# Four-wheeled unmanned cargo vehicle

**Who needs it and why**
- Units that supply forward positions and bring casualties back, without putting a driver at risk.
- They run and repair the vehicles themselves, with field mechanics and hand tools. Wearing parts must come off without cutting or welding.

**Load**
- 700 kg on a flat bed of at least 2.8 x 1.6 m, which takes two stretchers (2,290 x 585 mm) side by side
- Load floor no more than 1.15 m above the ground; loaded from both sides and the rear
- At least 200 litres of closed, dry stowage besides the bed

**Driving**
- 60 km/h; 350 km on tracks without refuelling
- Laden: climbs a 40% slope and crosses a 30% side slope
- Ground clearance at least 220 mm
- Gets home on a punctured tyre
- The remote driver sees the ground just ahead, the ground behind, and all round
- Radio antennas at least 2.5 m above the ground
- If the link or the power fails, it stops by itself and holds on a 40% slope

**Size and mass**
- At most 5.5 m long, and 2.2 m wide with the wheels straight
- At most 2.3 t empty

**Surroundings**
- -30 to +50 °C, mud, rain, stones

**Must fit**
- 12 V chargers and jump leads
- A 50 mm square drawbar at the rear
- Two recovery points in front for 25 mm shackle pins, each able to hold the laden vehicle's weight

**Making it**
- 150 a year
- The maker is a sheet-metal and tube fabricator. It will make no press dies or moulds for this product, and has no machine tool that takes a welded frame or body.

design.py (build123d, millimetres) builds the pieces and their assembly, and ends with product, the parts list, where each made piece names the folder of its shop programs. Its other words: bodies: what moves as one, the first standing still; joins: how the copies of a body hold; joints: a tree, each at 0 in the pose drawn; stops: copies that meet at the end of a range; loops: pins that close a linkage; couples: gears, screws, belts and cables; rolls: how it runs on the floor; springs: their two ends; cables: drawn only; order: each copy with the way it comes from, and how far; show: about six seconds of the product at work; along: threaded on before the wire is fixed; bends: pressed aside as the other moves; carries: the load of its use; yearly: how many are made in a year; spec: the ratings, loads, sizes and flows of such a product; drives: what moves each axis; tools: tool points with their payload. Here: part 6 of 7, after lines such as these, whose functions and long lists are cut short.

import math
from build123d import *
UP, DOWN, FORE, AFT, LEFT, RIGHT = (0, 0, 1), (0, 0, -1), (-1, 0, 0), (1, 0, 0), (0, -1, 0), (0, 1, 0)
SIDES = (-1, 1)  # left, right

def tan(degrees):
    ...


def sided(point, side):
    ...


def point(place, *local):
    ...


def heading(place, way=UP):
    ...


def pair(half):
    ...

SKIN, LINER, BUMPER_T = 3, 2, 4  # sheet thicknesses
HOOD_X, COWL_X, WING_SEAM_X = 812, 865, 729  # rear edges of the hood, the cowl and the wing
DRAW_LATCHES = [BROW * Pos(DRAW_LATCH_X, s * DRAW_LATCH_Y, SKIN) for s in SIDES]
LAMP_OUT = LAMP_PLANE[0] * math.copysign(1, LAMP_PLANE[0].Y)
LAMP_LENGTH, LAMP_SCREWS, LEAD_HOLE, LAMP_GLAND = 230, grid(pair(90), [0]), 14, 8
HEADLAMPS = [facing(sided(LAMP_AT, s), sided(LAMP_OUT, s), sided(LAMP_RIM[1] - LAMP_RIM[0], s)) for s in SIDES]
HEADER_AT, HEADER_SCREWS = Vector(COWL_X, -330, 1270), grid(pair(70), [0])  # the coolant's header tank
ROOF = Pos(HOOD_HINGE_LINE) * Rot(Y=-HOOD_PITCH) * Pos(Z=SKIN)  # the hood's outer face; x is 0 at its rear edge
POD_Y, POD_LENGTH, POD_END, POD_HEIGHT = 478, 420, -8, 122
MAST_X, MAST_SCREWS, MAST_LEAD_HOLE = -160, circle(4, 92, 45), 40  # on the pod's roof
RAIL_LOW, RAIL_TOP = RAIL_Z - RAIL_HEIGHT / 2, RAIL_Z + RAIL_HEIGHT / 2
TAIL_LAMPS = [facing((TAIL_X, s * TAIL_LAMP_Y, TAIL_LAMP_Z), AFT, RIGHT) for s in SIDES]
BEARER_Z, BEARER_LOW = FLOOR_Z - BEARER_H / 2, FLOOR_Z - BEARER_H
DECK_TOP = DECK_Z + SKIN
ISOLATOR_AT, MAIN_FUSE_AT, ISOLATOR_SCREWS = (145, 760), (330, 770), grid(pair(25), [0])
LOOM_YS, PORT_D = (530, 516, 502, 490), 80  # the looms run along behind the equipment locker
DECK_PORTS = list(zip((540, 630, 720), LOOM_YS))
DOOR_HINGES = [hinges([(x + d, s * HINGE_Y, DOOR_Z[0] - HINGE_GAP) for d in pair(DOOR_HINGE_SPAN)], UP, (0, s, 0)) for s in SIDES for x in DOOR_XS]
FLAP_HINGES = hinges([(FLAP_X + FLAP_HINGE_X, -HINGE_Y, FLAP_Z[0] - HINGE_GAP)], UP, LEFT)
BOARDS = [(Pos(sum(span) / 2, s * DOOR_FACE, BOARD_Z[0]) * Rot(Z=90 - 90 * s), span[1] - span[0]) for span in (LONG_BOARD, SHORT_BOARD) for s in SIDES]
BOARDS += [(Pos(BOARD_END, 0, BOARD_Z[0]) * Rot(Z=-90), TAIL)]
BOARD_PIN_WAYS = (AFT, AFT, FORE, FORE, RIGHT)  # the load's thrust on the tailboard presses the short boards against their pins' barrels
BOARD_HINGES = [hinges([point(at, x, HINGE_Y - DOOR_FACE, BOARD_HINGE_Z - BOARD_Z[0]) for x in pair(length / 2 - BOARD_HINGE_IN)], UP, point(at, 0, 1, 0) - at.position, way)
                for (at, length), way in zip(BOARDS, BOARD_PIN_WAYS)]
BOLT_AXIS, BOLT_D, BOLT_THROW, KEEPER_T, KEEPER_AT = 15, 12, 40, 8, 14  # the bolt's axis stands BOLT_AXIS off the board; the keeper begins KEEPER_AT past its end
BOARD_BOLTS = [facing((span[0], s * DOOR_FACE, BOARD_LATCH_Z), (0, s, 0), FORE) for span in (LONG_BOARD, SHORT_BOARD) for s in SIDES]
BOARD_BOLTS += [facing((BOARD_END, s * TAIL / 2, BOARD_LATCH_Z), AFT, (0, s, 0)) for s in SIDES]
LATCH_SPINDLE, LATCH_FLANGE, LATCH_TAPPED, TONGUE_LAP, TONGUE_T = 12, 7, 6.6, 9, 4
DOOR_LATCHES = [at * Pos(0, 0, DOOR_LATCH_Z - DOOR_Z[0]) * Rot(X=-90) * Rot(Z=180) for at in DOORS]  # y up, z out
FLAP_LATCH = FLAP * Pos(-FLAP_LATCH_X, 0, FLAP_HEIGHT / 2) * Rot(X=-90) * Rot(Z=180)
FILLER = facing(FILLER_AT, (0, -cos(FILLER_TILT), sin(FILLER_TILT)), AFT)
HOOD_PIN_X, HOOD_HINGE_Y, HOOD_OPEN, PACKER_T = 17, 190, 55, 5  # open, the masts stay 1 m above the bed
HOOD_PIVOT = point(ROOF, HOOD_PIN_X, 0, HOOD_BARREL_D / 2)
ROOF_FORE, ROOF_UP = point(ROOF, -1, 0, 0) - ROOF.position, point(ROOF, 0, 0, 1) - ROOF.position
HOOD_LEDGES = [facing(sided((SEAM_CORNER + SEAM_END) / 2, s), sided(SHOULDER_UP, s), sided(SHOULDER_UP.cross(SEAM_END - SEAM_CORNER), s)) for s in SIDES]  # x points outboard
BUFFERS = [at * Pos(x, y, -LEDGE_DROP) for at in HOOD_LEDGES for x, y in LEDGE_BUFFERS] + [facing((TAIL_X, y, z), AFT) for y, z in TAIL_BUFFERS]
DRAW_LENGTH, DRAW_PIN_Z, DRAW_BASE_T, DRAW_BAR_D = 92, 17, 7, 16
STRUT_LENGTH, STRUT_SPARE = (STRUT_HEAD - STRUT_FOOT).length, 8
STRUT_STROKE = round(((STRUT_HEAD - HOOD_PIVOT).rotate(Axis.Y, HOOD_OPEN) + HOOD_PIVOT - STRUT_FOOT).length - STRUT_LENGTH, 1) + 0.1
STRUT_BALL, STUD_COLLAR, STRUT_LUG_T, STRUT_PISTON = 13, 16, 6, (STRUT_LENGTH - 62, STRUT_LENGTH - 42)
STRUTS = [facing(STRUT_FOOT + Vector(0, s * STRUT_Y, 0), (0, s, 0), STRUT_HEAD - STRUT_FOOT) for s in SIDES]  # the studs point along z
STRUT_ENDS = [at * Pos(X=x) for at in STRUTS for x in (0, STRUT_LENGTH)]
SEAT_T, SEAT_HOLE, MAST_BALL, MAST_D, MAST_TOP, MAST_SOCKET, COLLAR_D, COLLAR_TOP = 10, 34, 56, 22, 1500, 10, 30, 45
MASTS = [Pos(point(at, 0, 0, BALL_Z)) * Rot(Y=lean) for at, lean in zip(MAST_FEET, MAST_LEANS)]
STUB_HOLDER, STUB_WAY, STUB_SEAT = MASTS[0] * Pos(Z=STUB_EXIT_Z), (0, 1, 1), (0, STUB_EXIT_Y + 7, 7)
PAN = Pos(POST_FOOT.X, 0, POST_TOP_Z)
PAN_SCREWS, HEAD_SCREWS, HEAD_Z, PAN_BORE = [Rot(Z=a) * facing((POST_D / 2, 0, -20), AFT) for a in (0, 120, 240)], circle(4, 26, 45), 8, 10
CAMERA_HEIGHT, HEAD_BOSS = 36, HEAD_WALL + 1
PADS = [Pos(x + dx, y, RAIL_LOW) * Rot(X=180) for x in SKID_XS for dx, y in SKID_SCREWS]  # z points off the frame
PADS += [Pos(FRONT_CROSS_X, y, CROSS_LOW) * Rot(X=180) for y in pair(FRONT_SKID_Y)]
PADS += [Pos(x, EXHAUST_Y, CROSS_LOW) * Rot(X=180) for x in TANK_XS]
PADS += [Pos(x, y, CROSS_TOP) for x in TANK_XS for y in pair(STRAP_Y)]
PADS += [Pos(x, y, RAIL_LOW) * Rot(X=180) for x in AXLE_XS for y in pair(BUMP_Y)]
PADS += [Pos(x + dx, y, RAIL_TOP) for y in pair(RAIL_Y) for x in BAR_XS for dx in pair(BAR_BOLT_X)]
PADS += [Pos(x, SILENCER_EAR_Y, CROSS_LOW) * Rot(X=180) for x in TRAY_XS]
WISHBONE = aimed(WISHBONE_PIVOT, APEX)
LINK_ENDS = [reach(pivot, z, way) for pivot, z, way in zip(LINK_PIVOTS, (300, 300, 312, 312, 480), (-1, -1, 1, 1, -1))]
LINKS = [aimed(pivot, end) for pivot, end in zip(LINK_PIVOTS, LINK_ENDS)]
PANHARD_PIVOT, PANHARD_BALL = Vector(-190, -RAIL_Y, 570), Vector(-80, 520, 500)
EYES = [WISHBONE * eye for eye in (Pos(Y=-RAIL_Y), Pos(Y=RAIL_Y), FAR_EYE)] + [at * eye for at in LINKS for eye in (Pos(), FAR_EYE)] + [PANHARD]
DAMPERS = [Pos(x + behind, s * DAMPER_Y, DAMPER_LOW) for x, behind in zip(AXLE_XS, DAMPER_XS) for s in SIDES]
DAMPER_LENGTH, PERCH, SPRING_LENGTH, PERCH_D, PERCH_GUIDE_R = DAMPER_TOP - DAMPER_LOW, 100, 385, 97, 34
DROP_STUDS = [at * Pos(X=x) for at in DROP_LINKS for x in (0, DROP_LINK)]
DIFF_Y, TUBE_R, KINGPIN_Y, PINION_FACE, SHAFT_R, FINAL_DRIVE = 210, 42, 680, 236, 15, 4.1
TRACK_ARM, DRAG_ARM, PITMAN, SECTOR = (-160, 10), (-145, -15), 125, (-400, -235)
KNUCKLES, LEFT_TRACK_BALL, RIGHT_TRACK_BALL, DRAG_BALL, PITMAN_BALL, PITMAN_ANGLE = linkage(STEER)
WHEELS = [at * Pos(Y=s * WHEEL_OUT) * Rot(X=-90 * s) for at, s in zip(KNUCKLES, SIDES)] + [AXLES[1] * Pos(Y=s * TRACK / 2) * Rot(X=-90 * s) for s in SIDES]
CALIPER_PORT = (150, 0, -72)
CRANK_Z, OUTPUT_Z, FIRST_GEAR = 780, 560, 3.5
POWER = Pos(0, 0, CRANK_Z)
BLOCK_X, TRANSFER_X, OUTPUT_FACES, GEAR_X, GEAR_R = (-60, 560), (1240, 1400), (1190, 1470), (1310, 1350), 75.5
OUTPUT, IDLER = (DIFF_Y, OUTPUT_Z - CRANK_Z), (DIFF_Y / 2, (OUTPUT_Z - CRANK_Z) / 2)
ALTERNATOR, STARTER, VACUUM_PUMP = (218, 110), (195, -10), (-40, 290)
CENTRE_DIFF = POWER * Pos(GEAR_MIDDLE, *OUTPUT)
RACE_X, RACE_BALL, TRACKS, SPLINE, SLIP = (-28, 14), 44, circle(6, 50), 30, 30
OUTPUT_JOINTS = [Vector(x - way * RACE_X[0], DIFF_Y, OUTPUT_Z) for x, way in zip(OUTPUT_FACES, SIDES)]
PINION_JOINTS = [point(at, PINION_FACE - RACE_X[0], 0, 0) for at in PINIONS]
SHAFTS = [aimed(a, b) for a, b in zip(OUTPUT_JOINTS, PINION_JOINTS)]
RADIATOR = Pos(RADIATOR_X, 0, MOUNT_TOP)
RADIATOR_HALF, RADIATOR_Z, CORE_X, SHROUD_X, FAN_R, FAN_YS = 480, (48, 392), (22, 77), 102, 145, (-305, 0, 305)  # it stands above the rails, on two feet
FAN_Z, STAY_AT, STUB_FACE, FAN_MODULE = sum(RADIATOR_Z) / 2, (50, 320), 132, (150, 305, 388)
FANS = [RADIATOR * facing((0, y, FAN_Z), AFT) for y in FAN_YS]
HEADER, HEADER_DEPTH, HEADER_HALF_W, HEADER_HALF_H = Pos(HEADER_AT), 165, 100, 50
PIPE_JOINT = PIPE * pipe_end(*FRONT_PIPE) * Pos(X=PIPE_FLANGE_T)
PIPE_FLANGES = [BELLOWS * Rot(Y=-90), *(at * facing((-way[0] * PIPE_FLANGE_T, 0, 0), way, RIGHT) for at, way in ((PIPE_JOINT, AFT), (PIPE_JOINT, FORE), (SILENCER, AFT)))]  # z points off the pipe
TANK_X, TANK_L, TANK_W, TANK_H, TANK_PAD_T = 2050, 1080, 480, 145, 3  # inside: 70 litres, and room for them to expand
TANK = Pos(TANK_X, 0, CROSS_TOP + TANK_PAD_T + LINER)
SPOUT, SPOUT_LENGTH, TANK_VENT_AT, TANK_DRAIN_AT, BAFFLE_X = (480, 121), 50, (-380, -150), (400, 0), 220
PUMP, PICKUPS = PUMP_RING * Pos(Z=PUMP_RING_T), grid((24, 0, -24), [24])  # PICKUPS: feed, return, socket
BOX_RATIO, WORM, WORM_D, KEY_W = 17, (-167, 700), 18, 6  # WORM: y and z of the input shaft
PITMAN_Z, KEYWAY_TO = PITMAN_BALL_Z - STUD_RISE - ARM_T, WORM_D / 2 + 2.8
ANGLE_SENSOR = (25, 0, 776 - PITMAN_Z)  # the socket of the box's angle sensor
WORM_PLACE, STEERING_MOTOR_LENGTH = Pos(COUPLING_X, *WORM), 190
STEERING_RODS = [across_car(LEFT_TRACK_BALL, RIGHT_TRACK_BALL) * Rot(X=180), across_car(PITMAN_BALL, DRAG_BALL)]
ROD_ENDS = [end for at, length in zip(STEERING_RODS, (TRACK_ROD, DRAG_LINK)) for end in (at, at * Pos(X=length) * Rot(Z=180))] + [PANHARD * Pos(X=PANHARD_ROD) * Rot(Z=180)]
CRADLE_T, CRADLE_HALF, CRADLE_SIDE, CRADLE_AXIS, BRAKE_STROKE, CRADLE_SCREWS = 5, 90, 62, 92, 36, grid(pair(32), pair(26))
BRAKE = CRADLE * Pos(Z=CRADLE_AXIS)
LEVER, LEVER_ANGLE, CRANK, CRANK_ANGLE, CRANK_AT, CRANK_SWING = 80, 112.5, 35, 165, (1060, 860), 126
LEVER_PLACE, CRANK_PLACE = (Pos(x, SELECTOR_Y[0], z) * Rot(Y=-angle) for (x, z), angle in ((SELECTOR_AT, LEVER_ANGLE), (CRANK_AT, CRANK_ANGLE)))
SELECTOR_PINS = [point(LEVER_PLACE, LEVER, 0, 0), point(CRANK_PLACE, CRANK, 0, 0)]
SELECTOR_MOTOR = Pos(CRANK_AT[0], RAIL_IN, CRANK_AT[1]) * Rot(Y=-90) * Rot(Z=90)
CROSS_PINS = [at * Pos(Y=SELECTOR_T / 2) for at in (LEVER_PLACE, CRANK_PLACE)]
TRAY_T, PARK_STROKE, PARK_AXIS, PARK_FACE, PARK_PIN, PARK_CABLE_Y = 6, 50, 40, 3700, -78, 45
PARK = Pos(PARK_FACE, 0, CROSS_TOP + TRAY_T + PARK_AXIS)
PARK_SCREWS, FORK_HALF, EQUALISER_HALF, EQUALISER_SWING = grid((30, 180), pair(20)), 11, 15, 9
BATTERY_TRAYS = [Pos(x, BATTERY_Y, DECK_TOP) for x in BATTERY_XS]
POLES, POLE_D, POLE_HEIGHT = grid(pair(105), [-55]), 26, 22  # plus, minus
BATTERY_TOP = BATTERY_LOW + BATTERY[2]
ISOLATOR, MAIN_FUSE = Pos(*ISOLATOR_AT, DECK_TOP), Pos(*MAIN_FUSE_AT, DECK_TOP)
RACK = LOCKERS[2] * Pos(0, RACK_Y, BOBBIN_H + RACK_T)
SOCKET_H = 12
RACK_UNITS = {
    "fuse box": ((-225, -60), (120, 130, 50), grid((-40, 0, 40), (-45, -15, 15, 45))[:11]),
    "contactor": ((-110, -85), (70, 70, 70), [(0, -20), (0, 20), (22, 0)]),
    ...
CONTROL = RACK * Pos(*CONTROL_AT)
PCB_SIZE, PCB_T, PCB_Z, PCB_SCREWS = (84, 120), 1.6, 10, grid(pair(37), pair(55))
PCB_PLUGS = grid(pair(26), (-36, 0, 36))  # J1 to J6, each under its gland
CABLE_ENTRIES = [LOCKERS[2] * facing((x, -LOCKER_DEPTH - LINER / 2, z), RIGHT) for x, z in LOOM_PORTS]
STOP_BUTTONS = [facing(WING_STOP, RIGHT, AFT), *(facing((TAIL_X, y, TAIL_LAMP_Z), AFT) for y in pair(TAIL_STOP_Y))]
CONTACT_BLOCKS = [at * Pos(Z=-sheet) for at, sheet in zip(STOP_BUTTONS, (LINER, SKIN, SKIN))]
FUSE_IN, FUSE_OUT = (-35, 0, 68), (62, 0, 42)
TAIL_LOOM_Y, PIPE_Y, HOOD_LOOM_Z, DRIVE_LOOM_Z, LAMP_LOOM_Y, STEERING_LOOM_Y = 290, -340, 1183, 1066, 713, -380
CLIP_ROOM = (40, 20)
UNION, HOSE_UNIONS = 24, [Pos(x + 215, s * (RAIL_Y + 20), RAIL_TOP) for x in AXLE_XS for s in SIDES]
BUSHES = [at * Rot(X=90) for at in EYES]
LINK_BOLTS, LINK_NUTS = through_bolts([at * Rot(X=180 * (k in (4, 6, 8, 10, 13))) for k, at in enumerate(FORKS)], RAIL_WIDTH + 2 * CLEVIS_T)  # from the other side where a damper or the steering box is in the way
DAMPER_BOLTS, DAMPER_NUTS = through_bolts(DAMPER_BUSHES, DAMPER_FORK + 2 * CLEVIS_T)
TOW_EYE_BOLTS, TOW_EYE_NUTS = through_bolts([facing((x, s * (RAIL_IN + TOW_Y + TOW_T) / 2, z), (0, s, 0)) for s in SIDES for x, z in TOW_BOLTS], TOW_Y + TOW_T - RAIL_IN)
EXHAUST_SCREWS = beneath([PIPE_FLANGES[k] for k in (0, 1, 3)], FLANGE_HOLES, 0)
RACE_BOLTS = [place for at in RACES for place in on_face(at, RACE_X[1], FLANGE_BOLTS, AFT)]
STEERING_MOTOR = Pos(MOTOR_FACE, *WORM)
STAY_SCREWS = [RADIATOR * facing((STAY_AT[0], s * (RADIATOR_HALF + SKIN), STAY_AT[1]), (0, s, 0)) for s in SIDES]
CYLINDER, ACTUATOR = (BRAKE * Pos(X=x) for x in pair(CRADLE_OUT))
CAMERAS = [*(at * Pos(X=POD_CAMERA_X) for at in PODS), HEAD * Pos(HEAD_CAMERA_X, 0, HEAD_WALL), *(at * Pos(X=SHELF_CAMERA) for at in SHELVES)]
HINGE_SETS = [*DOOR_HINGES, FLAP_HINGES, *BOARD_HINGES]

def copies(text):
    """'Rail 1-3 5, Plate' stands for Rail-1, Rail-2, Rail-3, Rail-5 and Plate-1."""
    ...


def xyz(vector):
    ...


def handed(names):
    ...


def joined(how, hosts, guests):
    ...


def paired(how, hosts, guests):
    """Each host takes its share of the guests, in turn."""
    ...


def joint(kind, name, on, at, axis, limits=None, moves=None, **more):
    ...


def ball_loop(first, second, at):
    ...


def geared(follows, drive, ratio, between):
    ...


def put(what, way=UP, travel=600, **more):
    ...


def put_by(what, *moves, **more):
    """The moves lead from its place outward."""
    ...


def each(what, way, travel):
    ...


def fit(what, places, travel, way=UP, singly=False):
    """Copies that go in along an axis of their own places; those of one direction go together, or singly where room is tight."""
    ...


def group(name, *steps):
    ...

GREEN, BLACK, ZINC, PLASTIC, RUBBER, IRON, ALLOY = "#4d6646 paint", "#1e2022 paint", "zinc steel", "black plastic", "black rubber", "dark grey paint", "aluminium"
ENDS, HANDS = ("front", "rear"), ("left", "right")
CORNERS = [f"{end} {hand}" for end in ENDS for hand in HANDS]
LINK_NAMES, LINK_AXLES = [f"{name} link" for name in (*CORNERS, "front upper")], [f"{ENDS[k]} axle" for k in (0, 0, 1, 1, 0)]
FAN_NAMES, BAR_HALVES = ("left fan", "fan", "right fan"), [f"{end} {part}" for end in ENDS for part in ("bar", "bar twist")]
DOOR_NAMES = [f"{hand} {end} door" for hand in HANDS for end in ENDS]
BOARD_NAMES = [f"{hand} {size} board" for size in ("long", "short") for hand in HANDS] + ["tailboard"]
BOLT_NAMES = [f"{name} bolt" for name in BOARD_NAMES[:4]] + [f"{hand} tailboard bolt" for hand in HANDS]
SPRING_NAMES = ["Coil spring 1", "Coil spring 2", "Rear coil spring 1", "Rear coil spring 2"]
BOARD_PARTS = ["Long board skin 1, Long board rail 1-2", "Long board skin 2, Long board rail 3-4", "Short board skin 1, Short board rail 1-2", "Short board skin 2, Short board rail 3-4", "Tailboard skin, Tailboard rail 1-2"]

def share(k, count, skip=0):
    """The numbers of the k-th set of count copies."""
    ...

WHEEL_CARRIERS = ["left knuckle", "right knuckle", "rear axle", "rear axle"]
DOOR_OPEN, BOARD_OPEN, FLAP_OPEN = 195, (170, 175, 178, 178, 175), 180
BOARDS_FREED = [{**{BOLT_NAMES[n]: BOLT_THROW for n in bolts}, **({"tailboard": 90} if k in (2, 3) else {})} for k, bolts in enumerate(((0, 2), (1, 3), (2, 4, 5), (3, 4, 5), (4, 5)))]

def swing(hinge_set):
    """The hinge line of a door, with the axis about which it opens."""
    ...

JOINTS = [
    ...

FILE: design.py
    *(joint("hinge", f"{end} pinion", f"{end} axle", PINION_JOINTS[k], AFT) for k, end in enumerate(ENDS)),
    *(joint("hinge", name, "chassis", CENTRE_DIFF.position, AFT) for name in ("output shaft", "front output shaft", "centre differential")), joint("hinge", "idler gear", "chassis", point(POWER, GEAR_X[0], *IDLER), AFT),
    joint("hinge", "main shaft", "chassis", point(POWER, GEAR_X[0], 0, 0), AFT), joint("hinge", "crankshaft", "chassis", POWER.position, AFT),
    *(joint("ball", f"{end} shaft", "chassis", OUTPUT_JOINTS[k], heading(SHAFTS[k], AFT) * SIDES[k]) for k, end in enumerate(ENDS)),
    *(joint("slide", f"{end} shaft tube", f"{end} shaft", point(SHAFTS[k], 200, 0, 0), heading(SHAFTS[k], AFT), [-SLIP, SLIP]) for k, end in enumerate(ENDS)),
    *(joint("hinge", name, "chassis", point(at, 0, 0, SHROUD_X), AFT) for name, at in zip(FAN_NAMES, FANS)),
    joint("slide", "brake", "chassis", BRAKE.position, FORE, [0, BRAKE_STROKE]), joint("slide", "parking brake", "chassis", PARK.position, AFT, [0, PARK_STROKE]),
    joint("hinge", "equaliser", "parking brake", point(PARK, PARK_PIN, 0, 0), UP, list(pair(EQUALISER_SWING)), holds_by="load"),
    joint("hinge", "selector", "chassis", CRANK_PLACE.position, RIGHT, [0, CRANK_SWING]), joint("hinge", "selector rod", "selector", SELECTOR_PINS[1], RIGHT),
    joint("hinge", "selector lever", "chassis", LEVER_PLACE.position, RIGHT),
    *(joint("hinge", name, "chassis", *swing(DOOR_HINGES[k]), [0, DOOR_OPEN], after={f"{name} latch": 90}, holds_by="hand") for k, name in enumerate(DOOR_NAMES)),
    *(joint("hinge", f"{name} latch", name, point(DOOR_LATCHES[k], 0, LATCH_SPINDLE, 0), heading(DOOR_LATCHES[k]), holds_by=copies(f"Latch housing {k + 1}, Latch handle {k + 1}")) for k, name in enumerate(DOOR_NAMES)),
    joint("hinge", "fuel flap", "chassis", *swing(FLAP_HINGES), [0, FLAP_OPEN], after={"fuel flap latch": 90}, holds_by="hand"),
    joint("hinge", "fuel flap latch", "fuel flap", FLAP_LATCH.position, heading(FLAP_LATCH), holds_by=copies("Cam lock housing, Cam lock handle")),
    *(joint("hinge", name, "chassis", *swing(BOARD_HINGES[k]), [0, BOARD_OPEN[k]], after=BOARDS_FREED[k], holds_by="hand") for k, name in enumerate(BOARD_NAMES)),
    *(joint("slide", name, BOARD_NAMES[min(k, 4)], point(BOARD_BOLTS[k], -60, 0, BOLT_AXIS), heading(BOARD_BOLTS[k], FORE), [0, BOLT_THROW], holds_by=copies(f"Bolt housing {k + 1}, Spring bolt {k + 1}"))
      for k, name in enumerate(BOLT_NAMES)),
    joint("hinge", "hood", "chassis", HOOD_PIVOT, RIGHT, [0, HOOD_OPEN], after={f"{hand} draw latch": 60 for hand in HANDS}, holds_by=copies("Gas strut tube, Gas strut rod")),
    *(joint("ball", f"{hand} strut rod", "chassis", STRUTS[k].position, heading(STRUTS[k], AFT)) for k, hand in enumerate(HANDS)),
    *(joint("slide", f"{hand} strut tube", f"{hand} strut rod", point(STRUTS[k], STRUT_PISTON[0], 0, 0), heading(STRUTS[k], AFT), [-STRUT_SPARE, STRUT_STROKE]) for k, hand in enumerate(HANDS)),
    *(joint("hinge", f"{hand} draw latch", "chassis", point(DRAW_LATCHES[k], 0, 0, DRAW_PIN_Z), LEFT, [0, 180], holds_by=copies(f"Draw latch anchor {k + 1}, Draw latch strap {k + 1}")) for k, hand in enumerate(HANDS)),
    # A mast is aimed by hand within half a turn each way, which its lead allows; it has no stop
    *(joint("ball", f"{hand} mast", "hood", MASTS[k].position, heading(MASTS[k]), [-8, 8], holds_by=copies(f"Mast cap {k + 1}, Mast ball {k + 1}")) for k, hand in enumerate(HANDS)),
    joint("hinge", "camera pan", "hood", PAN.position, UP, [-170, 170]),
]
LOOPS = [
    *(ball_loop(name, LINK_AXLES[k], LINK_ENDS[k]) for k, name in enumerate(LINK_NAMES) if k), ball_loop("Panhard rod", "front axle", PANHARD_BALL),
    *(ball_loop(f"{corner} drop link", LINK_AXLES[k], DROP_STUDS[2 * k + 1].position) for k, corner in enumerate(CORNERS)),
    *(ball_loop(f"{corner} damper rod", "chassis", point(DAMPERS[k], 0, 0, DAMPER_LENGTH)) for k, corner in enumerate(CORNERS)),
    ball_loop("drag link", "right knuckle", DRAG_BALL), ball_loop("track rod", "right knuckle", RIGHT_TRACK_BALL),
    *(ball_loop(f"{end} shaft tube", f"{end} pinion", PINION_JOINTS[k]) for k, end in enumerate(ENDS)),
    *(ball_loop(f"{hand} strut tube", "hood", STRUT_ENDS[2 * k + 1].position) for k, hand in enumerate(HANDS)),
    {"between": ["selector rod", "selector lever"], "at": xyz(SELECTOR_PINS[0]), "axis": xyz(RIGHT)},
]
COUPLES = [
    geared("steering worm", "steering", BOX_RATIO, "Worm shaft, Sector shaft"),
    geared("rear differential", "rear left wheel", 1, "Differential 2, Long rear shaft"), geared("rear right wheel", "rear differential", 1, "Short rear shaft, Differential 2"),
    geared("rear pinion", "rear differential", FINAL_DRIVE, "Pinion 2, Differential 2"),
    *({"follows": follows, "drive": drive, "ratio": 1, "between": copies(between)} for follows, drive, between in (
        ("rear shaft.turn", "rear pinion", "Rear shaft tube, Joint race 4"), ("output shaft", "rear shaft.turn", "Joint race 3, Slip stub 2"),
        ("front shaft.turn", "front output shaft", "Slip stub 1, Joint race 1"), ("front pinion", "front shaft.turn", "Joint race 2, Front shaft tube"))),
    geared("centre differential", "output shaft", 1, "Centre differential, Output shaft 1"), geared("front output shaft", "centre differential", 1, "Output shaft 2, Centre differential"),
    geared("idler gear", "centre differential", -1, "Idler gear, Centre differential"), geared("main shaft", "idler gear", -1, "Main shaft, Idler gear"), geared("crankshaft", "main shaft", FIRST_GEAR, "Crankshaft, Main shaft"),
    geared("front differential", "front pinion", 1 / FINAL_DRIVE, "Differential 1, Pinion 1"),
    geared("front left wheel", "front differential", 1, "Constant velocity joint 1, Long front shaft"), geared("front right wheel", "front differential", 1, "Constant velocity joint 2, Short front shaft"),
]

# ---------------------------------------------------------------- Seams and fits
JOINS = [
    *joined("weld", handed("rail"), "Crossmember 1-5"), *joined("weld", "Crossmember 1", "Tapped pad 9-10"), *joined("weld", "Crossmember 2", "Tapped pad 11 13-14"), *joined("weld", "Crossmember 3", "Tapped pad 12 15-16"),
    *joined("weld", "Left rail", "Crush sleeve 1-3, Tow sleeve 1-3, Hanger web 1 3, Hose union 1 3, Cable clip 1-6, Hanger plate 1-2 5-6, Tower plate 1-2 5-6, Mount bracket 1 3 5 7 9 11 13, Tapped pad 1 3 5 7 21-24, Stop outrigger 1 3, Panhard plate 1-2, Steering motor plate"),
    *joined("weld", "Right rail", "Tow sleeve 4-6, Hanger web 2 4, Hose union 2 4, Hanger plate 3-4 7-8, Tower plate 3-4 7-8, Mount bracket 2 4 6 8 10 12 14, Tapped pad 2 4 6 8 25-28, Stop outrigger 2 4, Selector motor plate"),
    *paired("weld", "Stop outrigger 1-4, Crossmember 4-5", "Tapped pad 17-20 29-30"),
    *paired("weld", "Hanger web 1-4", "Hanger plate 1-8"), *joined("weld", "Front skid", "Skid cheek 1-2"), *joined("weld", "Brake cradle", "Cradle tie 1-2"),
    *paired("weld", "Hanger tie 1-2", "Hanger plate 1 3 5 7"), *joined("weld", "Crossmember 4-5", "Parking brake tray"), *joined("weld", "Crossmember 5", "Hitch receiver"),
    *paired("weld", "Wishbone leg 1-2", "Link eye 1-2"), *joined("weld", "Apex plate", "Wishbone leg 1-2, Link eye 3"), *paired("weld", "Link tube 1-5", "Link eye 4-13"), *joined("weld", "Panhard rod", "Link eye 14"),
    *paired("press", "Link eye 1-14", "Link bush 1-14"), *joined("press", "Selector rod", "Selector bush 1-2"), *paired("press", "Selector lever, Selector crank", "Cross pin 1-2"),
    *joined("weld", "Exhaust pipe", "Exhaust bellows, Exhaust flange 2"), *joined("weld", "Exhaust bellows", "Exhaust flange 1"), *joined("weld", "Middle pipe", "Tapped flange, Exhaust flange 3, Pipe hanger"),
    *joined("weld", "Tank bottom", "Tank top, Tank baffle 1-2, Tank drain, Tank lug 1-2"), *joined("weld", "Tank top", "Tank spout, Tank vent, Tank ring"), *joined("glue", "Tank top", "Strap liner 1-2"),
    *paired("glue", "Crossmember 2-3, Hanger tie 2", "Tank pad 1-3"),
    *joined("weld", "Bumper middle", handed("bumper end") + ", Tow eye 1-2"),

    *joined("weld", "Floor plate 1", "Bearer 1-4, Middle floor plate, Bulkhead, Lashing ring 1 5"), *joined("weld", "Middle floor plate", "Bearer 4-6, Short bearer 1, Floor plate 2, Hatch frame, Lashing ring 2-3 6-7"),
    *joined("weld", "Floor plate 2", "Short bearer 1-2, Bearer 7-9, Tail panel, Rear quarter 1-2, Lashing ring 4 8"), *paired("weld", "Nose bearer, Bearer 2 6 8", "Body foot 1-8"), *paired("weld", "Body foot 1-8", "Foot web 1-8"),
    *joined("weld", handed("side panel"), "Bearer 1-6, Floor plate 1, Middle floor plate"), *joined("weld", "Rear quarter 1-2", "Bearer 7-9, Tail panel"), *paired("weld", "Rear wheel well 1-2", "Well bearer 1-2"),
    *joined("weld", "Well bearer 1-2", "Bearer 6-7, Short bearer 1-2, Middle floor plate, Floor plate 2"),
    *joined("weld", "Left side panel", "Rear quarter 1, Sill 1, Left wing, Rear wheel well 1, Locker shell 1-2, Locker tray 1-2, Filler bracket, Rope hook 1-2, Hinge pin 1-4 9-11 15"),
    *joined("weld", "Right side panel", "Rear quarter 2, Sill 2, Right wing, Rear wheel well 2, Locker shell 3-4, Equipment tray, Locker tray 3, Rope hook 4-5, Hinge pin 5-8 12-13 16"),
    *paired("weld", "Rear quarter 1-2", "Rear wheel well 1, Rope hook 3, Hinge pin 14, Rear wheel well 2, Rope hook 6, Hinge pin 17"), *joined("weld", "Tail panel", "Hinge pin 18-19, Camera shelf 2"),
    *paired("weld", "Locker shell 1-4", "Locker tray 1-2, Equipment tray, Locker tray 3"), *joined("weld", "Bearer 2", "Locker shell 1 3"), *joined("weld", "Bearer 4", "Locker shell 2 4"), *joined("weld", "Locker tray 1", "Drain tube"),
    *(seam for k, hand in enumerate(("Left", "Right"), 1) for seam in (
        *joined("weld", f"{hand} wing", f"{hand} deck, {hand} wing pocket, {hand} shoulder, {hand} lamp panel, {hand} cheek, Splash plate {k}, Sill {k}, Nose bearer, Bulkhead, Wing keeper {k}, Wing keeper plate {k}"),
        *joined("weld", f"{hand} shoulder", f"{hand} lamp panel, Cowl, Bulkhead, Hood ledge {k}"), *joined("weld", f"{hand} lamp panel", f"{hand} lamp pocket, {hand} cheek, Grille"),
        *joined("weld", f"{hand} deck", f"Bearer 1, Floor plate 1, Splash plate {k}, Deck lug {k}, Cable clip {share(k - 1, 3, 19)}"), *joined("weld", "Nose bearer", f"Radiator stay {k}, Cable clip {25 + k}"),
        *joined("weld", f"{hand} hood step", f"Hood top, {hand} hood side, Hood lug {k}"), *joined("weld", "Hood top", f"{hand} hood side"))),
    *joined("weld", "Right deck", "Battery tray 1-2"), *paired("glue", "Battery tray 1-2", "Battery mat 1-2"), *joined("weld", "Cowl", "Bulkhead, Hood hinge pin 1-2"), *joined("weld", "Grille", "Louvre 1-9, Short louvre 1-4, Camera shelf 1"),
    *joined("weld", "Hood top", "Hinge packer 1-2, Hood rib 1-2, Draw latch keeper 1-2, Pod 1-2"), *paired("weld", "Hinge packer 1-2", "Hood hinge leaf 1-2"),
    *paired("weld", "Bearer 4-8, Short bearer 1-2", "Cable clip 7-13"), *joined("weld", "Bulkhead", "Cable clip 14-19"),
    *joined("weld", "Bridge", "Pod 1-2"), *paired("weld", "Pod 1-2", "Mast seat 1-2"), *joined("weld", "Post flange", "Camera post"),
    *paired("weld", "Locker door 1-4", "Hinge leaf 1-8"), *paired("weld", "Locker door 1-4", "Door liner 1-4"), *paired("glue", "Locker door 1-4", "Door seal 1-4"), *joined("weld", "Fuel flap", "Hinge leaf 9"),
    *(seam for k, parts in enumerate(BOARD_PARTS) for skin, rails in [parts.split(", ")] for seam in (
        *joined("weld", skin, f"{rails}, Hinge leaf {share(k, 2, 9)}"), *joined("weld", rails, f"Board post {share(k, 4)}"))),
    *paired("weld", "Long board skin 1-2, Board post 9 16", "Board keeper 1-4"), *paired("weld", "Long board skin 1-2", "Board keeper plate 1-2"), *joined("weld", "Tailboard skin", "Corner hook 1-2"),
    *paired("glue", "Mast tube 1-2", "Mast ball 1, Short mast sleeve, Panel antenna, Mast ball 2, Long mast sleeve, Rod antenna"), *joined("glue", "Mast tube 1", "Stub holder"), *joined("glue", "Stub holder", "Stub antenna"),
    *joined("glue", "Rod antenna", "GNSS antenna"), *paired("snap", "Hood ledge 1-2, Tail panel", "Buffer 1-6"),
    *joined("snap", "Equipment tray", "Cable entry 1-4, Drain valve"), *joined("snap", "Right deck", "Grommet 1-3"), *joined("snap", "Hood top", "Hood grommet 1-2"),
]

# ---------------------------------------------------------------- Order of assembly
OUTWARD = (LEFT, RIGHT)


def ball_joints(*numbers):
    return [step for n in numbers for step in put(f"Link bush {n}, Link ball {n}", heading(BUSHES[n - 1]), 100)]


def link(k):
    return group(LINK_NAMES[k], put(f"Link tube {k + 1}"), fit(f"Link eye {share(k, 2, 3)}", EYES, 100, FORE), ball_joints(2 * k + 4, 2 * k + 5))


def coil_over(k):
    return group(f"{CORNERS[k]} coil-over", put(f"Damper tube {k + 1}, Damper rod {k + 1}, Damper bush {share(k, 2)}"), put(SPRING_NAMES[k]),
                 put_by(f"Spring seat {k + 1}", (0, 0, -5), (-150, 0, 0))) + put_by(f"@{CORNERS[k]} coil-over", (0, SIDES[k % 2] * 110, 0), (0, 0, 700))


def rod_end(n):
    return group(f"rod end {n}", put(f"Rod end {n}, Ball stud {n}"), fit(f"Rod lock nut {n}", ROD_ENDS, 50, AFT)) + put(f"@rod end {n}", heading(ROD_ENDS[n - 1], FORE), 50)


def steering_rod_group(name, k):
    return group(name.lower(), put(name), fit(f"Rod adjuster {k + 1}", STEERING_RODS, 50, FORE), rod_end(2 * k + 1), rod_end(2 * k + 2))


def anti_roll_bar(k):
    links = []
    for n in (2 * k, 2 * k + 1):
        inward = Vector(OUTWARD[1 - n % 2]) * 25
        links += put(f"Drop link {n + 1}, Drop link stud {share(n, 2)}", OUTWARD[n % 2], 40) + put_by(f"Drop link nut {2 * n + 1}", inward, (0, 0, 100))
        links += put_by(f"Drop link nut {2 * n + 2}", inward, (0, 0, 60), (-150, 0, 0)) if n == 1 else put_by(f"Drop link nut {2 * n + 2}", inward, (150 * SIDES[k], 0, 0))
    return put(f"Anti-roll bar {k + 1}, Anti-roll bar arm {k + 1}, Bar bearing {share(k, 2)}", UP, 300) + links


def door(k):
    out = Vector(OUTWARD[k // 2])
    return group(DOOR_NAMES[k], put(f"Locker door {k + 1}"), put(f"Hinge leaf {share(k, 2)}", out, 50), put(f"Door liner {k + 1}", -out, 50), put(f"Door seal {k + 1}", -out, 50),
                 put(f"Latch housing {k + 1}, Latch handle {k + 1}", out, 50), put(f"Latch screw {share(k, 2)}", -out, 30), put(f"Door tongue {k + 1}", -out, 30),
                 put(f"Tongue screw {k + 1}", -out, 30)) + put_by(f"@{DOOR_NAMES[k]}", (45, 0, 0), (0, 0, -TONGUE_LAP - 0.5), out * 100)


def board(k):
    skin, rails = BOARD_PARTS[k].split(", ")
    out = heading(BOARDS[k][0], RIGHT)
    catch = put(f"Board keeper {k + 1}", heading(BOARD_BOLTS[k + 2]), 50) if k < 4 else put("Corner hook 1-2", out, 50)
    plate = put(f"Board keeper plate {k + 1}", out, 50) if k < 2 else []
    at, axis = swing(BOARD_HINGES[k])
    return group(BOARD_NAMES[k], put(skin), put(rails, -out, 50), put(f"Board post {share(k, 4)}", -out, 50), put(f"Hinge leaf {share(k, 2, 9)}", out, 50), catch, plate) + put_by(
        f"@{BOARD_NAMES[k]}", Vector(BOARD_PIN_WAYS[k]) * 45, out * 100, **({} if k in (2, 3) else {"turn": {"at": xyz(at), "axis": xyz(axis), "angle": 90}}))


def mast(k, sleeve, *antennas):
    up = heading(MASTS[k])
    return [*put(f"Mast ball {k + 1}", ROOF_UP, 100), *put_by(f"Mast cap {k + 1}", ROOF_UP * 19, up * 80),
            *put(f"Mast screw {share(k, 4)}", ROOF_UP, 40), *put(f"Mast tube {k + 1}", up, 60), *put(sleeve, up, MAST_TOP), *(step for antenna in antennas for step in put(antenna, up, 120))]


def flank(k):
    hand, out = ("Left", "Right")[k], Vector(OUTWARD[k])
    return [*put(f"{hand} side panel", out, 100), *put(f"Rear quarter {k + 1}", out, 100), *put(f"Sill {k + 1}", out + Vector(DOWN), 100),
            *put(f"Splash plate {k + 1}", out, 600), *group(f"{HANDS[k]} wing", put(f"{hand} wing"), put(f"{hand} wing pocket", -out, 100)), *put(f"@{HANDS[k]} wing", out, 200)]


def nose(k):
    hand, out = ("Left", "Right")[k], sided(LAMP_OUT, SIDES[k])
    return [*group(f"{HANDS[k]} shoulder", put(f"{hand} shoulder"), fit(f"Hood ledge {k + 1}", HOOD_LEDGES, 50, DOWN)), *put(f"@{HANDS[k]} shoulder", UP, 200),
            *group(f"{HANDS[k]} lamp panel", put(f"{hand} lamp panel"), put(f"{hand} lamp pocket", -out, 100)), *put(f"{hand} cheek", FORE, 200), *put(f"@{HANDS[k]} lamp panel", out, 200)]


# Each weldment is welded whole and painted before anything is screwed or pressed into it. Looms, pipes and hoses are left out of the order
ORDER = [
    *put("Left rail"), *put("Crossmember 1-5", RIGHT, 100), *put("Right rail", RIGHT, 100), *put("Crush sleeve 1-3, Tow sleeve 1-3", LEFT, 100), *put("Tow sleeve 4-6", RIGHT, 100),
    *put("Hanger web 1-4", DOWN, 100), *put("Hanger plate 1-8", DOWN, 200), *put("Hanger tie 1", DOWN, 200), *put("Hanger tie 2", UP, 200), *put("Tower plate 1-8", UP, 100), *put("Panhard plate 1-2", (0, 1, -1), 100),
    *put("Stop outrigger 1 3", LEFT, 100), *put("Stop outrigger 2 4", RIGHT, 100), *fit("Tapped pad 1-30", PADS, 50),
    *put("Mount bracket 1-14, Steering motor plate, Selector motor plate, Parking brake tray, Hose union 1-4, Cable clip 1-6", UP, 250), *put("Hitch receiver", DOWN, 100), *put("Bump stop 1-4", DOWN, 50),
    *put("Heat shield", DOWN, 100), *put("Pad washer 11, Exhaust mount 1-3", DOWN, 30), *put("Pad bolt 11", DOWN, 30),

    *group("rear wishbone", put("Apex plate"), fit("Link eye 3", EYES, 100, FORE), put("Wishbone leg 1-2", heading(WISHBONE, FORE), 100), fit("Link eye 1-2", EYES, 100, FORE), ball_joints(1, 2, 3)),
    *(step for k in range(len(LINKS)) for step in link(k)),
    *put("@rear wishbone", AFT, 300), *(step for name, at in zip(LINK_NAMES, LINKS) for step in put(f"@{name}", heading(at, AFT), 200)),
    *fit("Link bolt 1-2 4 6 8 10 12", LINK_BOLTS, 130), *fit("Link nut 1-2 4 6 8 10 12", LINK_NUTS, 35),
    *group("middle pipe", put("Middle pipe"), put("Tapped flange", FORE, 30), put("Exhaust flange 3", AFT, 30), put("Pipe hanger", UP, 100)), *put("@middle pipe", DOWN, 300),
    *put("Pad washer 16", DOWN, 30), *put("Pad bolt 16", DOWN, 30),
    *put("Front axle housing, " + handed("knuckle") + ", Taper roller bearing 1-4 9-10 13-14, Wheel hub 1-2, Brake disc 1-2, Brake caliper 1-2, Constant velocity joint 1-2, Differential 1, Pinion 1, "
         "Long front shaft, Short front shaft", FORE, 1200),
    *put("Rear axle housing, Taper roller bearing 5-8 11-12 15-16, Wheel hub 3-4, Brake disc 3-4, Brake caliper 3-4, Differential 2, Pinion 2, Long rear shaft, Short rear shaft", AFT, 600),
    *put("Link nut 5 7 9 11", DOWN, 100), *fit("Link bolt 3 5 7 9 11 13", LINK_BOLTS, 130, singly=True), *fit("Link nut 3 13", LINK_NUTS, 35),
    *group("Panhard rod", put("Panhard rod"), fit("Link eye 14", EYES, 100, FORE), ball_joints(14), rod_end(5)),
    *put_by("@Panhard rod", (0, 120, 0), (-100, 0, 0), turn={"at": xyz((PANHARD_PIVOT.X, PANHARD_PIVOT.Y, 462)), "axis": xyz(AFT), "angle": 3.5}),
    *put_by("Link bolt 14", (330, 0, 0), (0, -700, 0)), *fit("Link nut 14", LINK_NUTS, 35), *put_by("Ball stud nut 5", (0, 0, -23), (-60, 0, 0)),
    *(step for k in range(4) for step in coil_over(k)), *fit("Damper bolt 1-8", DAMPER_BOLTS, 100), *fit("Damper nut 1-8", DAMPER_NUTS, 30),

    *steering_rod_group("Track rod", 0), *put("@track rod", DOWN, 100), *put_by("Ball stud nut 1-2", (0, 0, 23), (-60, 0, 0)),
    *steering_rod_group("Drag link", 1), *put_by("@drag link", (0, 0, 50), (-80, 0, 0), (0, 0, -400)), *put_by("Ball stud nut 4", (0, 0, -23), (0, -60, 0)),
    *put("Steering box, Sector shaft, Worm shaft"), *put("Steering box bolt 1-3", LEFT, 100), *put("Drop arm", DOWN, 100), *put("Drop arm washer", DOWN, 40), *put("Drop arm nut, Ball stud nut 3", DOWN, 40),
    *put("Steering coupling", AFT, 150), *put("Steering motor, Steering motor shaft", AFT, 100), *put("Steering motor screw 1-4", FORE, 25), *put("Set screw 1-2", UP, 30),
    *anti_roll_bar(0), *anti_roll_bar(1), *put("Pad washer 19-26", UP, 30), *put("Bar bolt 1-8", UP, 30),

    *put("Rubber mount 1-14", UP, 50), *put("Rebound cushion 1-14", DOWN, 30), *put_by("Joint race 1-2, Slip stub 1, Front shaft tube", (0, -150, 0), (0, 0, 600)),
    *put("Engine, Crankshaft, Gearbox, Selector shaft, Transfer case, Main shaft, Idler gear, Centre differential, Output shaft 1-2"), *put("Joint race 3-4, Slip stub 2, Rear shaft tube", DOWN, 400),
    *each("Mount bolt 9-11", DOWN, 85), *put_by("Mount bolt 12", (0, 0, -82), (0, -150, 0)), *fit("Flange bolt 1-14", RACE_BOLTS, 57, singly=True),
    *put_by("Flange bolt 15", (-57, 0, 0), (0, -30, 0), (0, 0, -300)), *fit("Flange bolt 16", RACE_BOLTS, 57),
    *group("exhaust pipe", put("Exhaust pipe"), put("Exhaust bellows", FORE, 30), fit("Exhaust flange 1-2", PIPE_FLANGES, 30)),
    *put_by("@exhaust pipe", (-140, 0, 40), (0, 0, 600), turn={"at": xyz(point(PIPE_JOINT, 0, 0, 40)), "axis": xyz(RIGHT), "angle": 10}), *put("Silencer", DOWN, 300),
    *fit("Exhaust washer 1-6", EXHAUST_SCREWS, 25), *fit("Exhaust bolt 1-6", EXHAUST_SCREWS, 25),
    *put("Pad washer 17-18", DOWN, 30), *put("Pad bolt 17-18", DOWN, 30),
    *group("tank", put("Tank bottom"), put("Tank baffle 1-2", UP, 200), put("Tank top", UP, 300), put("Tank spout", LEFT, 50), put("Tank vent, Tank ring", UP, 50), put("Tank lug 1-2, Tank drain", DOWN, 50),
           put("Fuel pickup", UP, 200), put("Pickup screw 1-6, Strap liner 1-2", UP, 30)),
    *put("Tank pad 1-3", UP, 50), *put("@tank"), *put("Tank strap 1-2"), *put("Pad washer 12-15", UP, 30), *put("Pad bolt 12-15", UP, 30),
    *put("Selector motor, Selector motor shaft", RIGHT, 100), *put("Selector motor screw 1-3", LEFT, 25), *put("Selector crank", LEFT, 20), *put("Selector lever", RIGHT, 15),
    *fit("Cross pin 1-2", CROSS_PINS, 35, DOWN), *group("selector rod", put("Selector rod"), put("Selector bush 1-2", LEFT, 20)), *put("@selector rod", UP, 100), *put("Shoulder screw 1-2", LEFT, 25),
    *group("parking actuator", put("Parking actuator, Parking actuator rod"), put("Equaliser", FORE, 50), put("Equaliser bolt", UP, 40), put("Equaliser nut", DOWN, 20)), *put("@parking actuator"),
    *put("Parking actuator screw 1-4", DOWN, 30), *put("Cable abutment 1-2", FORE, 30), *put("Abutment nut 1-2", AFT, 20),
    *group("bumper", put("Bumper middle"), put("Tow eye 1-2", (1, 0, -0.2), 300), put("Left bumper end", LEFT, 100), put("Right bumper end", RIGHT, 100)), *put("@bumper", FORE, 400),
    *fit("Tow eye bolt 1-6", TOW_EYE_BOLTS, 130), *put("Tow eye shim 1-2", UP, 60), *fit("Tow eye nut 1-6", TOW_EYE_NUTS, 40), *put("Radiator, Cooling fan 1-3"), *each("Mount bolt 13-14", DOWN, 85),

    *group("body", each("Floor plate 1, Middle floor plate, Floor plate 2", UP, 50), put("Bearer 1-9, Short bearer 1-2, Hatch frame", DOWN, 100), put("Well bearer 1-2", DOWN, 100), put("Body foot 3-8", DOWN, 100), put("Foot web 3-8", FORE, 30), put("Rear wheel well 1-2", DOWN, 500), put("Locker shell 1-4", DOWN, 100),
           put("Locker tray 1-3, Equipment tray", DOWN, 400), put("Drain tube", DOWN, 50), put("Bulkhead", UP, 100), put("Tail panel", AFT, 100), put("Camera shelf 2", FORE, 50), put("Filler bracket", LEFT, 100),
           put("Left deck, Right deck", FORE, 300), put("Battery tray 1-2, Deck lug 1-2, Cable clip 20-25", UP, 50), put("Cable clip 7-13", DOWN, 50), put("Cable clip 14-19", FORE, 50),
           put("Nose bearer", UP, 100), put("Radiator stay 1-2", UP, 50), put("Cable clip 26-27", AFT, 50), put("Body foot 1-2", DOWN, 100), put("Foot web 1-2", FORE, 30), flank(0), flank(1), nose(0), nose(1), put("Cowl", UP, 100),
           group("grille", put("Grille"), put("Louvre 1-9, Short louvre 1-4, Camera shelf 1", AFT, 100)), put("@grille", FORE, 200), put("Lashing ring 1-8", UP, 50),
           put("Hinge pin 1-4 9-11 14-15, Rope hook 1-3, Wing keeper 1", LEFT, 50), put("Wing keeper plate 1", LEFT, 50),
           put("Hinge pin 5-8 12-13 16-17, Rope hook 4-6, Wing keeper 2", RIGHT, 50), put("Wing keeper plate 2", RIGHT, 50), put("Hinge pin 18-19", AFT, 50),
           put("Hood hinge pin 1-2", UP, 50), put_by("Filler neck", heading(FILLER) * 48, (0, -7, -12), (0, -17, 0), (0, -30, 19), (0, -150, 0)),
           put_by("Filler screw 1-2", heading(FILLER, DOWN) * 15, (0, 305, 0), (0, 0, -500)),
           put("Cable entry 1-4", RIGHT, 30), put("Grommet 1-3", UP, 30), put("Drain valve", DOWN, 30), fit("Buffer 1-6", BUFFERS, 30),
           put("Header tank", FORE, 100), put("Header tank screw 1-2", AFT, 30), put("Camera 4", AFT, 100), put("Camera 5", FORE, 100), put("Camera screw 7-10", DOWN, 15),
           fit("Headlamp 1-2", HEADLAMPS, 100), put("Tail lamp 1-2", AFT, 50), fit("Stop button 1-3", STOP_BUTTONS, 50),
           put_by("Stop contact block 1", (0, -60, 0), (-60, 0, 0), (0, -120, 0), (0, 0, 500)), fit("Stop contact block 2-3", STOP_BUTTONS, 60, DOWN),
           *(put(f"Lamp screw {share(k, 2)}", heading(at, DOWN), 20) for k, at in enumerate(HEADLAMPS + TAIL_LAMPS)),
           group("brake", put("Brake cradle"), put("Cradle tie 1-2", UP, 100), put("Brake actuator, Brake actuator rod", AFT, 150), put("Brake screw 5-8", FORE, 30), put("Brake coupler", FORE, 30),
                 group("master cylinder", put("Master cylinder, Brake pushrod"), put("Pushrod lock nut", AFT, 40)), put("@master cylinder", FORE, 150), put("Brake screw 1-4", AFT, 30)),
           put("@brake"), put_by("Battery isolator, Main fuse", (0, 0, 40), (0, -150, 0), (0, 0, 600)), put("Battery mat 1-2"), put("Battery 1-2"), put_by("Air filter", (0, 100, 0), (0, 0, 600)),
           put("Battery strap 1-2"), put("Deck bolt 1-8", UP, 30), put("Deck nut 5-6, Deck screw 1-4", DOWN, 30),
           put_by("Deck nut 1-4 7-8, Deck screw 5-6", (0, 0, -30), (300, 0, 0), (0, 0, -500)),
           group("rack", put("Rack plate"), put("Rack bobbin 1-4", DOWN, 30), put("Bobbin screw 1-4", UP, 30), put("Fuse box, Drive contactor, Motor driver, Vehicle computer, Radio, Control box", UP, 100),
                 put("Rack screw 1-10, Control box screw 1-2", DOWN, 30), put("Safety board", UP, 100), put("Board screw 1-4", UP, 60), put("Control box lid", UP, 50), put("Control lid screw 1-4, Cable gland 1-6", UP, 30)),
           put_by("@rack", (0, 0, 35), (0, 500, 0)), put("Bobbin screw 5-8", DOWN, 20)),
    *put("@body", UP, 900), *put("Mount bolt 1-8", DOWN, 85), *(step for nut_number in range(1, 9) for step in put_by(f"Mount nut {nut_number}", (0, 0, 25), (60, 0, 0))), *fit("Stay screw 1-2", STAY_SCREWS, 25),
    *put("Floor hatch", UP, 50), *put("Hatch screw 1-4", UP, 30),
    # The gas struts are drawn shut; they are clipped onto their studs with the hood open
    *(step for k, at in enumerate(STRUTS) for step in put_by(f"Gas strut rod {k + 1}, Gas strut tube {k + 1}, Strut stud {share(k, 2)}", heading(at, DOWN) * 19, (0, 0, 600)) + put(f"Strut nut {share(k, 2)}", heading(at), 20)),

    *(step for k in range(4) for step in door(k)),
    *group("fuel flap", put("Fuel flap"), put("Hinge leaf 9", LEFT, 50), put("Cam lock housing, Cam lock handle", LEFT, 50), put("Cam lock nut", RIGHT, 30), put("Flap tongue", RIGHT, 30), put("Tongue screw 5", RIGHT, 30)),
    *put_by("@fuel flap", (42, 0, 0), (0, 0, -TONGUE_LAP - 0.5), (0, -100, 0)),
    *(step for k in (2, 3, 0, 1, 4) for step in board(k)),

    *(step for k, at in enumerate(BOARD_BOLTS) for step in put_by(f"Bolt housing {k + 1}, Spring bolt {k + 1}", heading(at, FORE) * 25, heading(at) * 50) + put_by(f"Bolt housing screw {share(k, 2)}", heading(at, DOWN) * 60, (0, 0, 200))),
    *group("hood", put("Hood top"), put("Left hood step", LEFT, 100), put("Right hood step", RIGHT, 100), put("Left hood side", LEFT, 100), put("Right hood side", RIGHT, 100),
           put("Hood rib 1-2, Hood lug 1-2", DOWN, 50), put("Hinge packer 1-2", ROOF_UP, 50), put("Hood hinge leaf 1-2", ROOF_UP, 50), fit("Draw latch keeper 1-2", DRAW_LATCHES, 50), put("Pod 1-2", ROOF_UP, 200),
           put("Bridge, Mast seat 1-2", ROOF_UP, 100), put("Hood grommet 1-2", -ROOF_UP, 30), put("Camera 1-2", ROOF_FORE, 200),
           group("camera post", put("Post flange"), put("Camera post", UP, 50), put("Pan servo, Pan output", UP, 100), fit("Pan servo screw 1-3", PAN_SCREWS, 20),
                 put("Camera head", UP, 50), put("Head screw 1-4", UP, 70), put_by("Camera 3", (4, 0, 0), (0, 0, 70)),
                 put("Camera screw 5-6", DOWN, 20), put("Camera lid", UP, 30), put("Camera lid screw 1-4", UP, 20)),
           put("@camera post", UP, 100), put("Post screw 1-4, Camera screw 1-4", -ROOF_UP, 30), group("stub holder", put("Stub holder"), put("Stub antenna", heading(STUB_HOLDER, STUB_WAY), 50)), mast(0, "Short mast sleeve", "@stub holder", "Panel antenna"), mast(1, "Long mast sleeve", "Rod antenna"),
           put("GNSS antenna", UP, 30)),
    *put_by("@hood", (0, 45, 0), (0, 0, 300), turn={"at": xyz(HOOD_PIVOT), "axis": xyz(RIGHT), "angle": HOOD_OPEN}),
    *fit("Hinge clip 1-10", [hinge_set[-1][2] for hinge_set in HINGE_SETS], 30, FORE), *put("Hood hinge clip", ROOF_UP, 30),
    # The latches are drawn shut; their screws go in with the hood open
    *(step for k, at in enumerate(DRAW_LATCHES) for step in put(f"Draw latch anchor {k + 1}, Draw latch strap {k + 1}", heading(at), 50)
      + put_by(f"Draw latch screw {share(k, 2)}", heading(at, DOWN) * 15, (0, -200 * SIDES[k], 0), (20, 0, 0), (0, 0, -700))),
    *(step for k, at in enumerate(WHEELS) for step in put(f"Tyre {k + 1}, Rim {k + 1}, Run-flat ring {k + 1}", heading(at), 400) + put(f"Wheel nut {share(k, 6)}", heading(at), 100)),
    *group("front skid", put("Front skid"), put("Skid cheek 1-2", UP, 100)), *put("@front skid", DOWN, 250), *put("Belly skid 1-2", DOWN, 250), *put("Pad washer 1-10", DOWN, 30), *put("Pad bolt 1-10", DOWN, 30),
]


# ---------------------------------------------------------------- Cables, pipes and hoses
def cable(d, *corners, finish=RUBBER):
    """Runs straight from corner to corner, and round each at three and a half diameters. A corner is a point of the chassis, or (body, point)."""
    stations = [(corner[0], Vector(corner[1])) if isinstance(corner, tuple) and len(corner) == 2 else ("chassis", Vector(corner)) for corner in corners]
    ways = [(b - a).normalized() for (_, a), (_, b) in zip(stations, stations[1:])]
    way_points = [[stations[0][0], xyz(stations[0][1]), xyz(ways[0])]]
    for (body, at), before, after in zip(stations[1:], ways, ways[1:]):
        lead = 3.5 * d * tan(before.get_angle(after) / 2)
        way_points += [[body, xyz(at - before * lead), xyz(before)], [body, xyz(at + after * lead), xyz(after)]] if lead > 0.5 else [[body, xyz(at), xyz(after)]]
    return {"d": d, "finish": finish, "through": [*way_points, [stations[-1][0], xyz(stations[-1][1]), xyz(ways[-1])]]}


def socket(unit, k):
    at, size, sockets = RACK_UNITS[unit]
    return point(RACK * Pos(*at), *sockets[k], size[2] + SOCKET_H)


def plug(number, x=0):
    return point(CONTROL * Pos(X=x), *PCB_PLUGS[number - 1], PCB_Z + PCB_T + 10)


def pole(battery, sign, way, run=50):
    """A lead's way from the side of a pole clamp to its first corner."""
    clamp = point(BATTERY_TRAYS[battery], *POLES[sign < 0], BATTERY_TOP + POLE_HEIGHT / 2)
    return clamp + Vector(way) * POLE_D / 2, clamp + Vector(way) * (POLE_D / 2 + run)


def hop(a, z, b, *between):
    return a, (a.X, a.Y, z), *between, (b.X, b.Y, z), b


def loom(start, port, row):
    """From the rack through a port in the locker's back, at its own height there, to its lane."""
    x, y, z = CABLE_ENTRIES[port].position + Vector(0, 0, row)
    return start, (start.X, start.Y, z), (x, y + 32, z), (x, LOOM_YS[port], z)


def riser(start, port, row, z, *onward):
    """As loom, then forward and up through the deck; onward are (x, y) corners at height z."""
    run, (x, y) = loom(start, port, row), DECK_PORTS[port]
    return *run, (x + row, y, run[-1][2]), (x + row, y, z), *((x + row if u is None else u, v, z) for u, v in onward)


def on(body, place, *corners):
    return [(body, point(place, *corner)) for corner in corners]


def to_hood(start, port, row, z, x, y, back=0):
    """Through the clips on the bulkhead, and from there in a slack loop to a hole in the hood."""
    anchor = y - math.copysign(HOOD_LOOP, y - 1)
    return *riser(start, port, row, HOOD_LOOM_Z + z, (BULKHEAD_RUN + back, LOOM_YS[port]), (BULKHEAD_RUN + back, anchor), (HOOD_X + x - 130, (anchor + y) / 2), (point(ROOF, x, y, -70).X, y)), *on("hood", ROOF, (x, y, -40))


def lamp_lead(place, x, back=45):
    return point(place, x, 0, -back), point(place, x, 0, -LAMP_GLAND)


def to_union(k, y):
    """A brake pipe that runs along at y turns into the union's inboard face."""
    end = point(HOSE_UNIONS[k], 0, -SIDES[k % 2] * UNION / 2, UNION / 2)
    return (end.X, y, end.Z), end


def brake_pipe(circuit, offset, y, to_x):
    """From the master cylinder inboard, down beside the deck's wall, and along."""
    port = BRAKE_PORTS[circuit] + Vector(offset, 0, 0)
    return port, (port.X, y, port.Z), (port.X, y, RAIL_RUN), (to_x, y, RAIL_RUN)


def brake_hose(k):
    """From the union in a loop, which pays out the wheel's travel and lock, and inside the rim to the caliper."""
    s = SIDES[k % 2]
    loop = ((50, s * 50, -140), (10, s * 50, -470)) if k < 2 else ((130, s * 45, -50), (130, s * 45, -270), (10, s * 45, -310))  # a rear hose goes round the parking brake's cable
    return (*on("chassis", HOSE_UNIONS[k], (0, s * UNION / 2, UNION / 2), (0, s * 60, UNION / 2), *loop),
            *on(WHEEL_CARRIERS[k], WHEELS[k], (CALIPER_PORT[0], -s * 10, -170), (CALIPER_PORT[0], -s * 10, CALIPER_PORT[2])))


def stub(spot, run):
    """A hose's start at the radiator, and its first corner."""
    return point(RADIATOR, STUB_FACE, *spot), point(RADIATOR, STUB_FACE + run, *spot)


def contact(k, x, back=30):
    """A lead's last corner, and its end at a stop button."""
    return point(CONTACT_BLOCKS[k], x, 0, -50 - back), point(CONTACT_BLOCKS[k], x, 0, -50)


def camera_lead(k, run):
    return point(CAMERAS[k], 24 + run, 0, CAMERA_HEIGHT - 8), point(CAMERAS[k], 24, 0, CAMERA_HEIGHT - 8)


RED, PIPE_STEEL, HOOD_LOOP = "red rubber", "steel", 380
BULKHEAD_RUN, BEARER_RUN, DECK_RUN, RAIL_RUN = COWL_X - CLIP_ROOM[1] / 2, BEARER_LOW - CLIP_ROOM[1] / 2, DECK_TOP + CLIP_ROOM[1] / 2, RAIL_TOP + 5
STUDS = [point(ISOLATOR, x, y, 50 + SOCKET_H) for x, y in ((-20, 0), (20, -6.5), (20, 6.5))]
STARTER_STUD, ALTERNATOR_STUD = point(POWER, 420, STARTER[0] + 10, STARTER[1] + 46), point(POWER, BLOCK_X[0] + 160, *ALTERNATOR)
MAST_HOLE_X, BRAKE_PORTS = POD_END + MAST_X, [point(CYLINDER, x, 38, 0) for x in (-225, -160)]
FUEL_PORTS, SPOUT_END = [point(PUMP, -40, *at) for at in PICKUPS], point(TANK, SPOUT[0], -TANK_W / 2 - LINER - SPOUT_LENGTH, SPOUT[1])
FAN_TERMINALS, HEADER_NOSE = [point(RADIATOR, *FAN_MODULE) + Vector(0, y, 0) for y in (-35, 0, 35)], HEADER_AT - Vector(HEADER_DEPTH, 0, 0)

# Supply: two 12 V 70 Ah batteries side by side, charged at 14 V 220 A, through the 300 A isolator to the starter (70 mm2), and through the 200 A main fuse to the fuse box (35 mm2).
# Drive rail, 12 V 120 A: fuse box, contactor, motor driver. Each of its four cables takes a motor's two cores and its encoder's, and those of the brakes their magnets' too:
#     steering 105 A peak (16 mm2), service brake 35 A (4 mm2), parking brake 10 A, selector 8 A. Without it springs apply all four service brakes and the parking brake, and the selector's worm holds the gear.
# Logic rail, 12 V 10 A: fuse box to the computer, which feeds the radio, five cameras and the pan servo over their network cables. Coaxial leads run to the four antennas.
# Safety rail, 12 V 3 A: fuse box to the safety board. Its three stop buttons, in series, cut the engine's run relay at once and the contactor after its delay, so that it steers while it brakes (stop category 1).
# Lamps 6 A and the fans' enable: relays in the fuse box, switched by the safety board. The fans, 100 A (25 mm2), draw from the alternator through their own fuses; the engine's unit feeds the tank's pump.
# CAN links computer, driver, board and engine control unit, and carries the road speed from the gearbox's sensor.
# Plugs, lugs, cable ties, hose clamps and gaskets aren't drawn
CABLES = [
    cable(13, *pole(0, 1, LEFT), *pole(1, 1, LEFT)[::-1], finish=RED), cable(13, *pole(0, -1, RIGHT), *pole(1, -1, RIGHT)[::-1]),
    cable(13, *pole(0, 1, FORE), (-108, 465, 1115), (-108, STUDS[0].Y, 1115), STUDS[0] + Vector(0, 0, 50), STUDS[0], finish=RED), cable(13, *pole(1, -1, LEFT, 282), point(POWER, 435, 170, 325)),
    cable(13, STUDS[1], STUDS[1] + Vector(0, 0, 50), (510, 645, 1115), (510, 280, 1115), STARTER_STUD + Vector(0, 0, 80), STARTER_STUD, finish=RED),
    cable(11, ALTERNATOR_STUD, ALTERNATOR_STUD + Vector(130, 0, 0), point(POWER, 330, STARTER[0], 15), point(POWER, 380, STARTER[0], 15), finish=RED),
    cable(11, *hop(STUDS[2], 1120, point(MAIN_FUSE, *FUSE_IN)), finish=RED),
    cable(11, *riser(socket("fuse box", 2), 0, 22, DECK_TOP + FUSE_OUT[2], (None, 600), (500, 660), (500, MAIN_FUSE_AT[1])), point(MAIN_FUSE, *FUSE_OUT), finish=RED),
    cable(11, *riser(socket("fuse box", 1), 0, 10, pole(1, -1, AFT)[0].Z), *pole(1, -1, AFT, 30)[::-1]),
    cable(8, *hop(socket("fuse box", 8), 740, socket("contactor", 0)), finish=RED), cable(8, *hop(socket("contactor", 1), 740, socket("motor driver", 1)), finish=RED),
    cable(8, *hop(socket("fuse box", 9), 752, socket("motor driver", 0))), cable(5, *hop(socket("fuse box", 3), 725, socket("computer", 7))),
    cable(6, *hop(socket("fuse box", 10), 765, plug(1))), cable(6, *hop(socket("fuse box", 7), 790, plug(6))),
    cable(5, *hop(socket("computer", 6), 725, socket("radio", 0))), cable(5, *hop(socket("computer", 5), 725, socket("motor driver", 7))),
    cable(5, *hop(socket("motor driver", 5), 730, plug(2))), cable(5, *hop(socket("contactor", 2), 777, plug(4), (1210, 657, 777))),

    cable(16, *riser(socket("motor driver", 6), 2, 22, DRIVE_LOOM_Z - 8, (None, 400), (BULKHEAD_RUN, 330), (BULKHEAD_RUN, -280)),
          (700, STEERING_LOOM_Y, DECK_RUN), (-120, STEERING_LOOM_Y, DECK_RUN), (-200, -320, 1030), point(STEERING_MOTOR, 42, -49.5, 330), point(STEERING_MOTOR, 42, -49.5, STEERING_MOTOR_LENGTH + 67)),
    cable(4, point(Pos(*SECTOR, PITMAN_Z), *ANGLE_SENSOR), (-355, SECTOR[1], 776), (-280, SECTOR[1], 776), (-265, -225, 800), point(STEERING_MOTOR, 1, -49.5, 100)),
    cable(8, *riser(socket("motor driver", 2), 2, -5, DRIVE_LOOM_Z + 9, (None, 400), (BULKHEAD_RUN, 330), (BULKHEAD_RUN, -400)), point(ACTUATOR, 320, 0, 66), point(ACTUATOR, 237, 0, 66)),
    cable(5, *loom(socket("motor driver", 3), 2, -13), (850, LOOM_YS[2], 837), point(SELECTOR_MOTOR, 30, -37.8, 210), point(SELECTOR_MOTOR, 30, -37.8, 164)),
    cable(7, *loom(socket("motor driver", 4), 2, -19), (1350, LOOM_YS[2], 820), (1520, LOOM_YS[2], 820), (1600, TAIL_LOOM_Y - 10, BEARER_RUN), (3935, TAIL_LOOM_Y - 10, BEARER_RUN), (3935, 0, BEARER_RUN), point(PARK, 235, 0, 112)),
    cable(5, *loom(socket("computer", 0), 1, -14), (800, LOOM_YS[1], 836), (800, 165, 836), (780, 165, 950), (500, 165, 950)),
    cable(6, *loom(plug(5), 3, -12), (1300, LOOM_YS[3], 815), (815, LOOM_YS[3], 815), (815, 175, 815), (790, 140, 970), (500, 140, 970)),
    cable(6, *loom(plug(3), 3, 12), (805, LOOM_YS[3], 890), (805, 295, 890), (755, 295, 890), (755, 295, 1130), (755, 750, 1130), *contact(0, 8, 60)),
    cable(6, *contact(0, -8, 45)[::-1], (740, 740, 1140), (740, 280, 1140), (740, 280, 880), (900, 280, 900), (1680, TAIL_LOOM_Y, 900), (1780, TAIL_LOOM_Y, BEARER_RUN), (3960, TAIL_LOOM_Y, BEARER_RUN), (3960, 500, 860), *contact(2, 8)),
    cable(6, *contact(2, -8, 45)[::-1], (3975, 490, 815), (3975, -490, 815), *contact(1, 0, 45)),
    cable(5, *riser(socket("fuse box", 6), 0, 0, 1026, (None, 600), (515, 660)), (500, LAMP_LOOM_Y + 6, DECK_RUN), (-200, LAMP_LOOM_Y + 6, DECK_RUN), (-420, LAMP_LOOM_Y, 1020), (-500, LAMP_LOOM_Y, 1020), *lamp_lead(HEADLAMPS[1], 2.7)),
    cable(5, *lamp_lead(HEADLAMPS[1], -2.7)[::-1], (-500, 580, 1015), (-435, 560, 1015), (-440, 450, 965), (-440, -450, 965), (-435, -560, 1015), (-500, -580, 1015), *lamp_lead(HEADLAMPS[0], 0)),
    cable(5, *riser(socket("fuse box", 5), 0, -8, 1032, (None, 600), (505, 660)), (490, LAMP_LOOM_Y - 6, DECK_RUN), (-220, LAMP_LOOM_Y - 6, DECK_RUN), FAN_TERMINALS[2] + Vector(100, 0, 0), FAN_TERMINALS[2]),
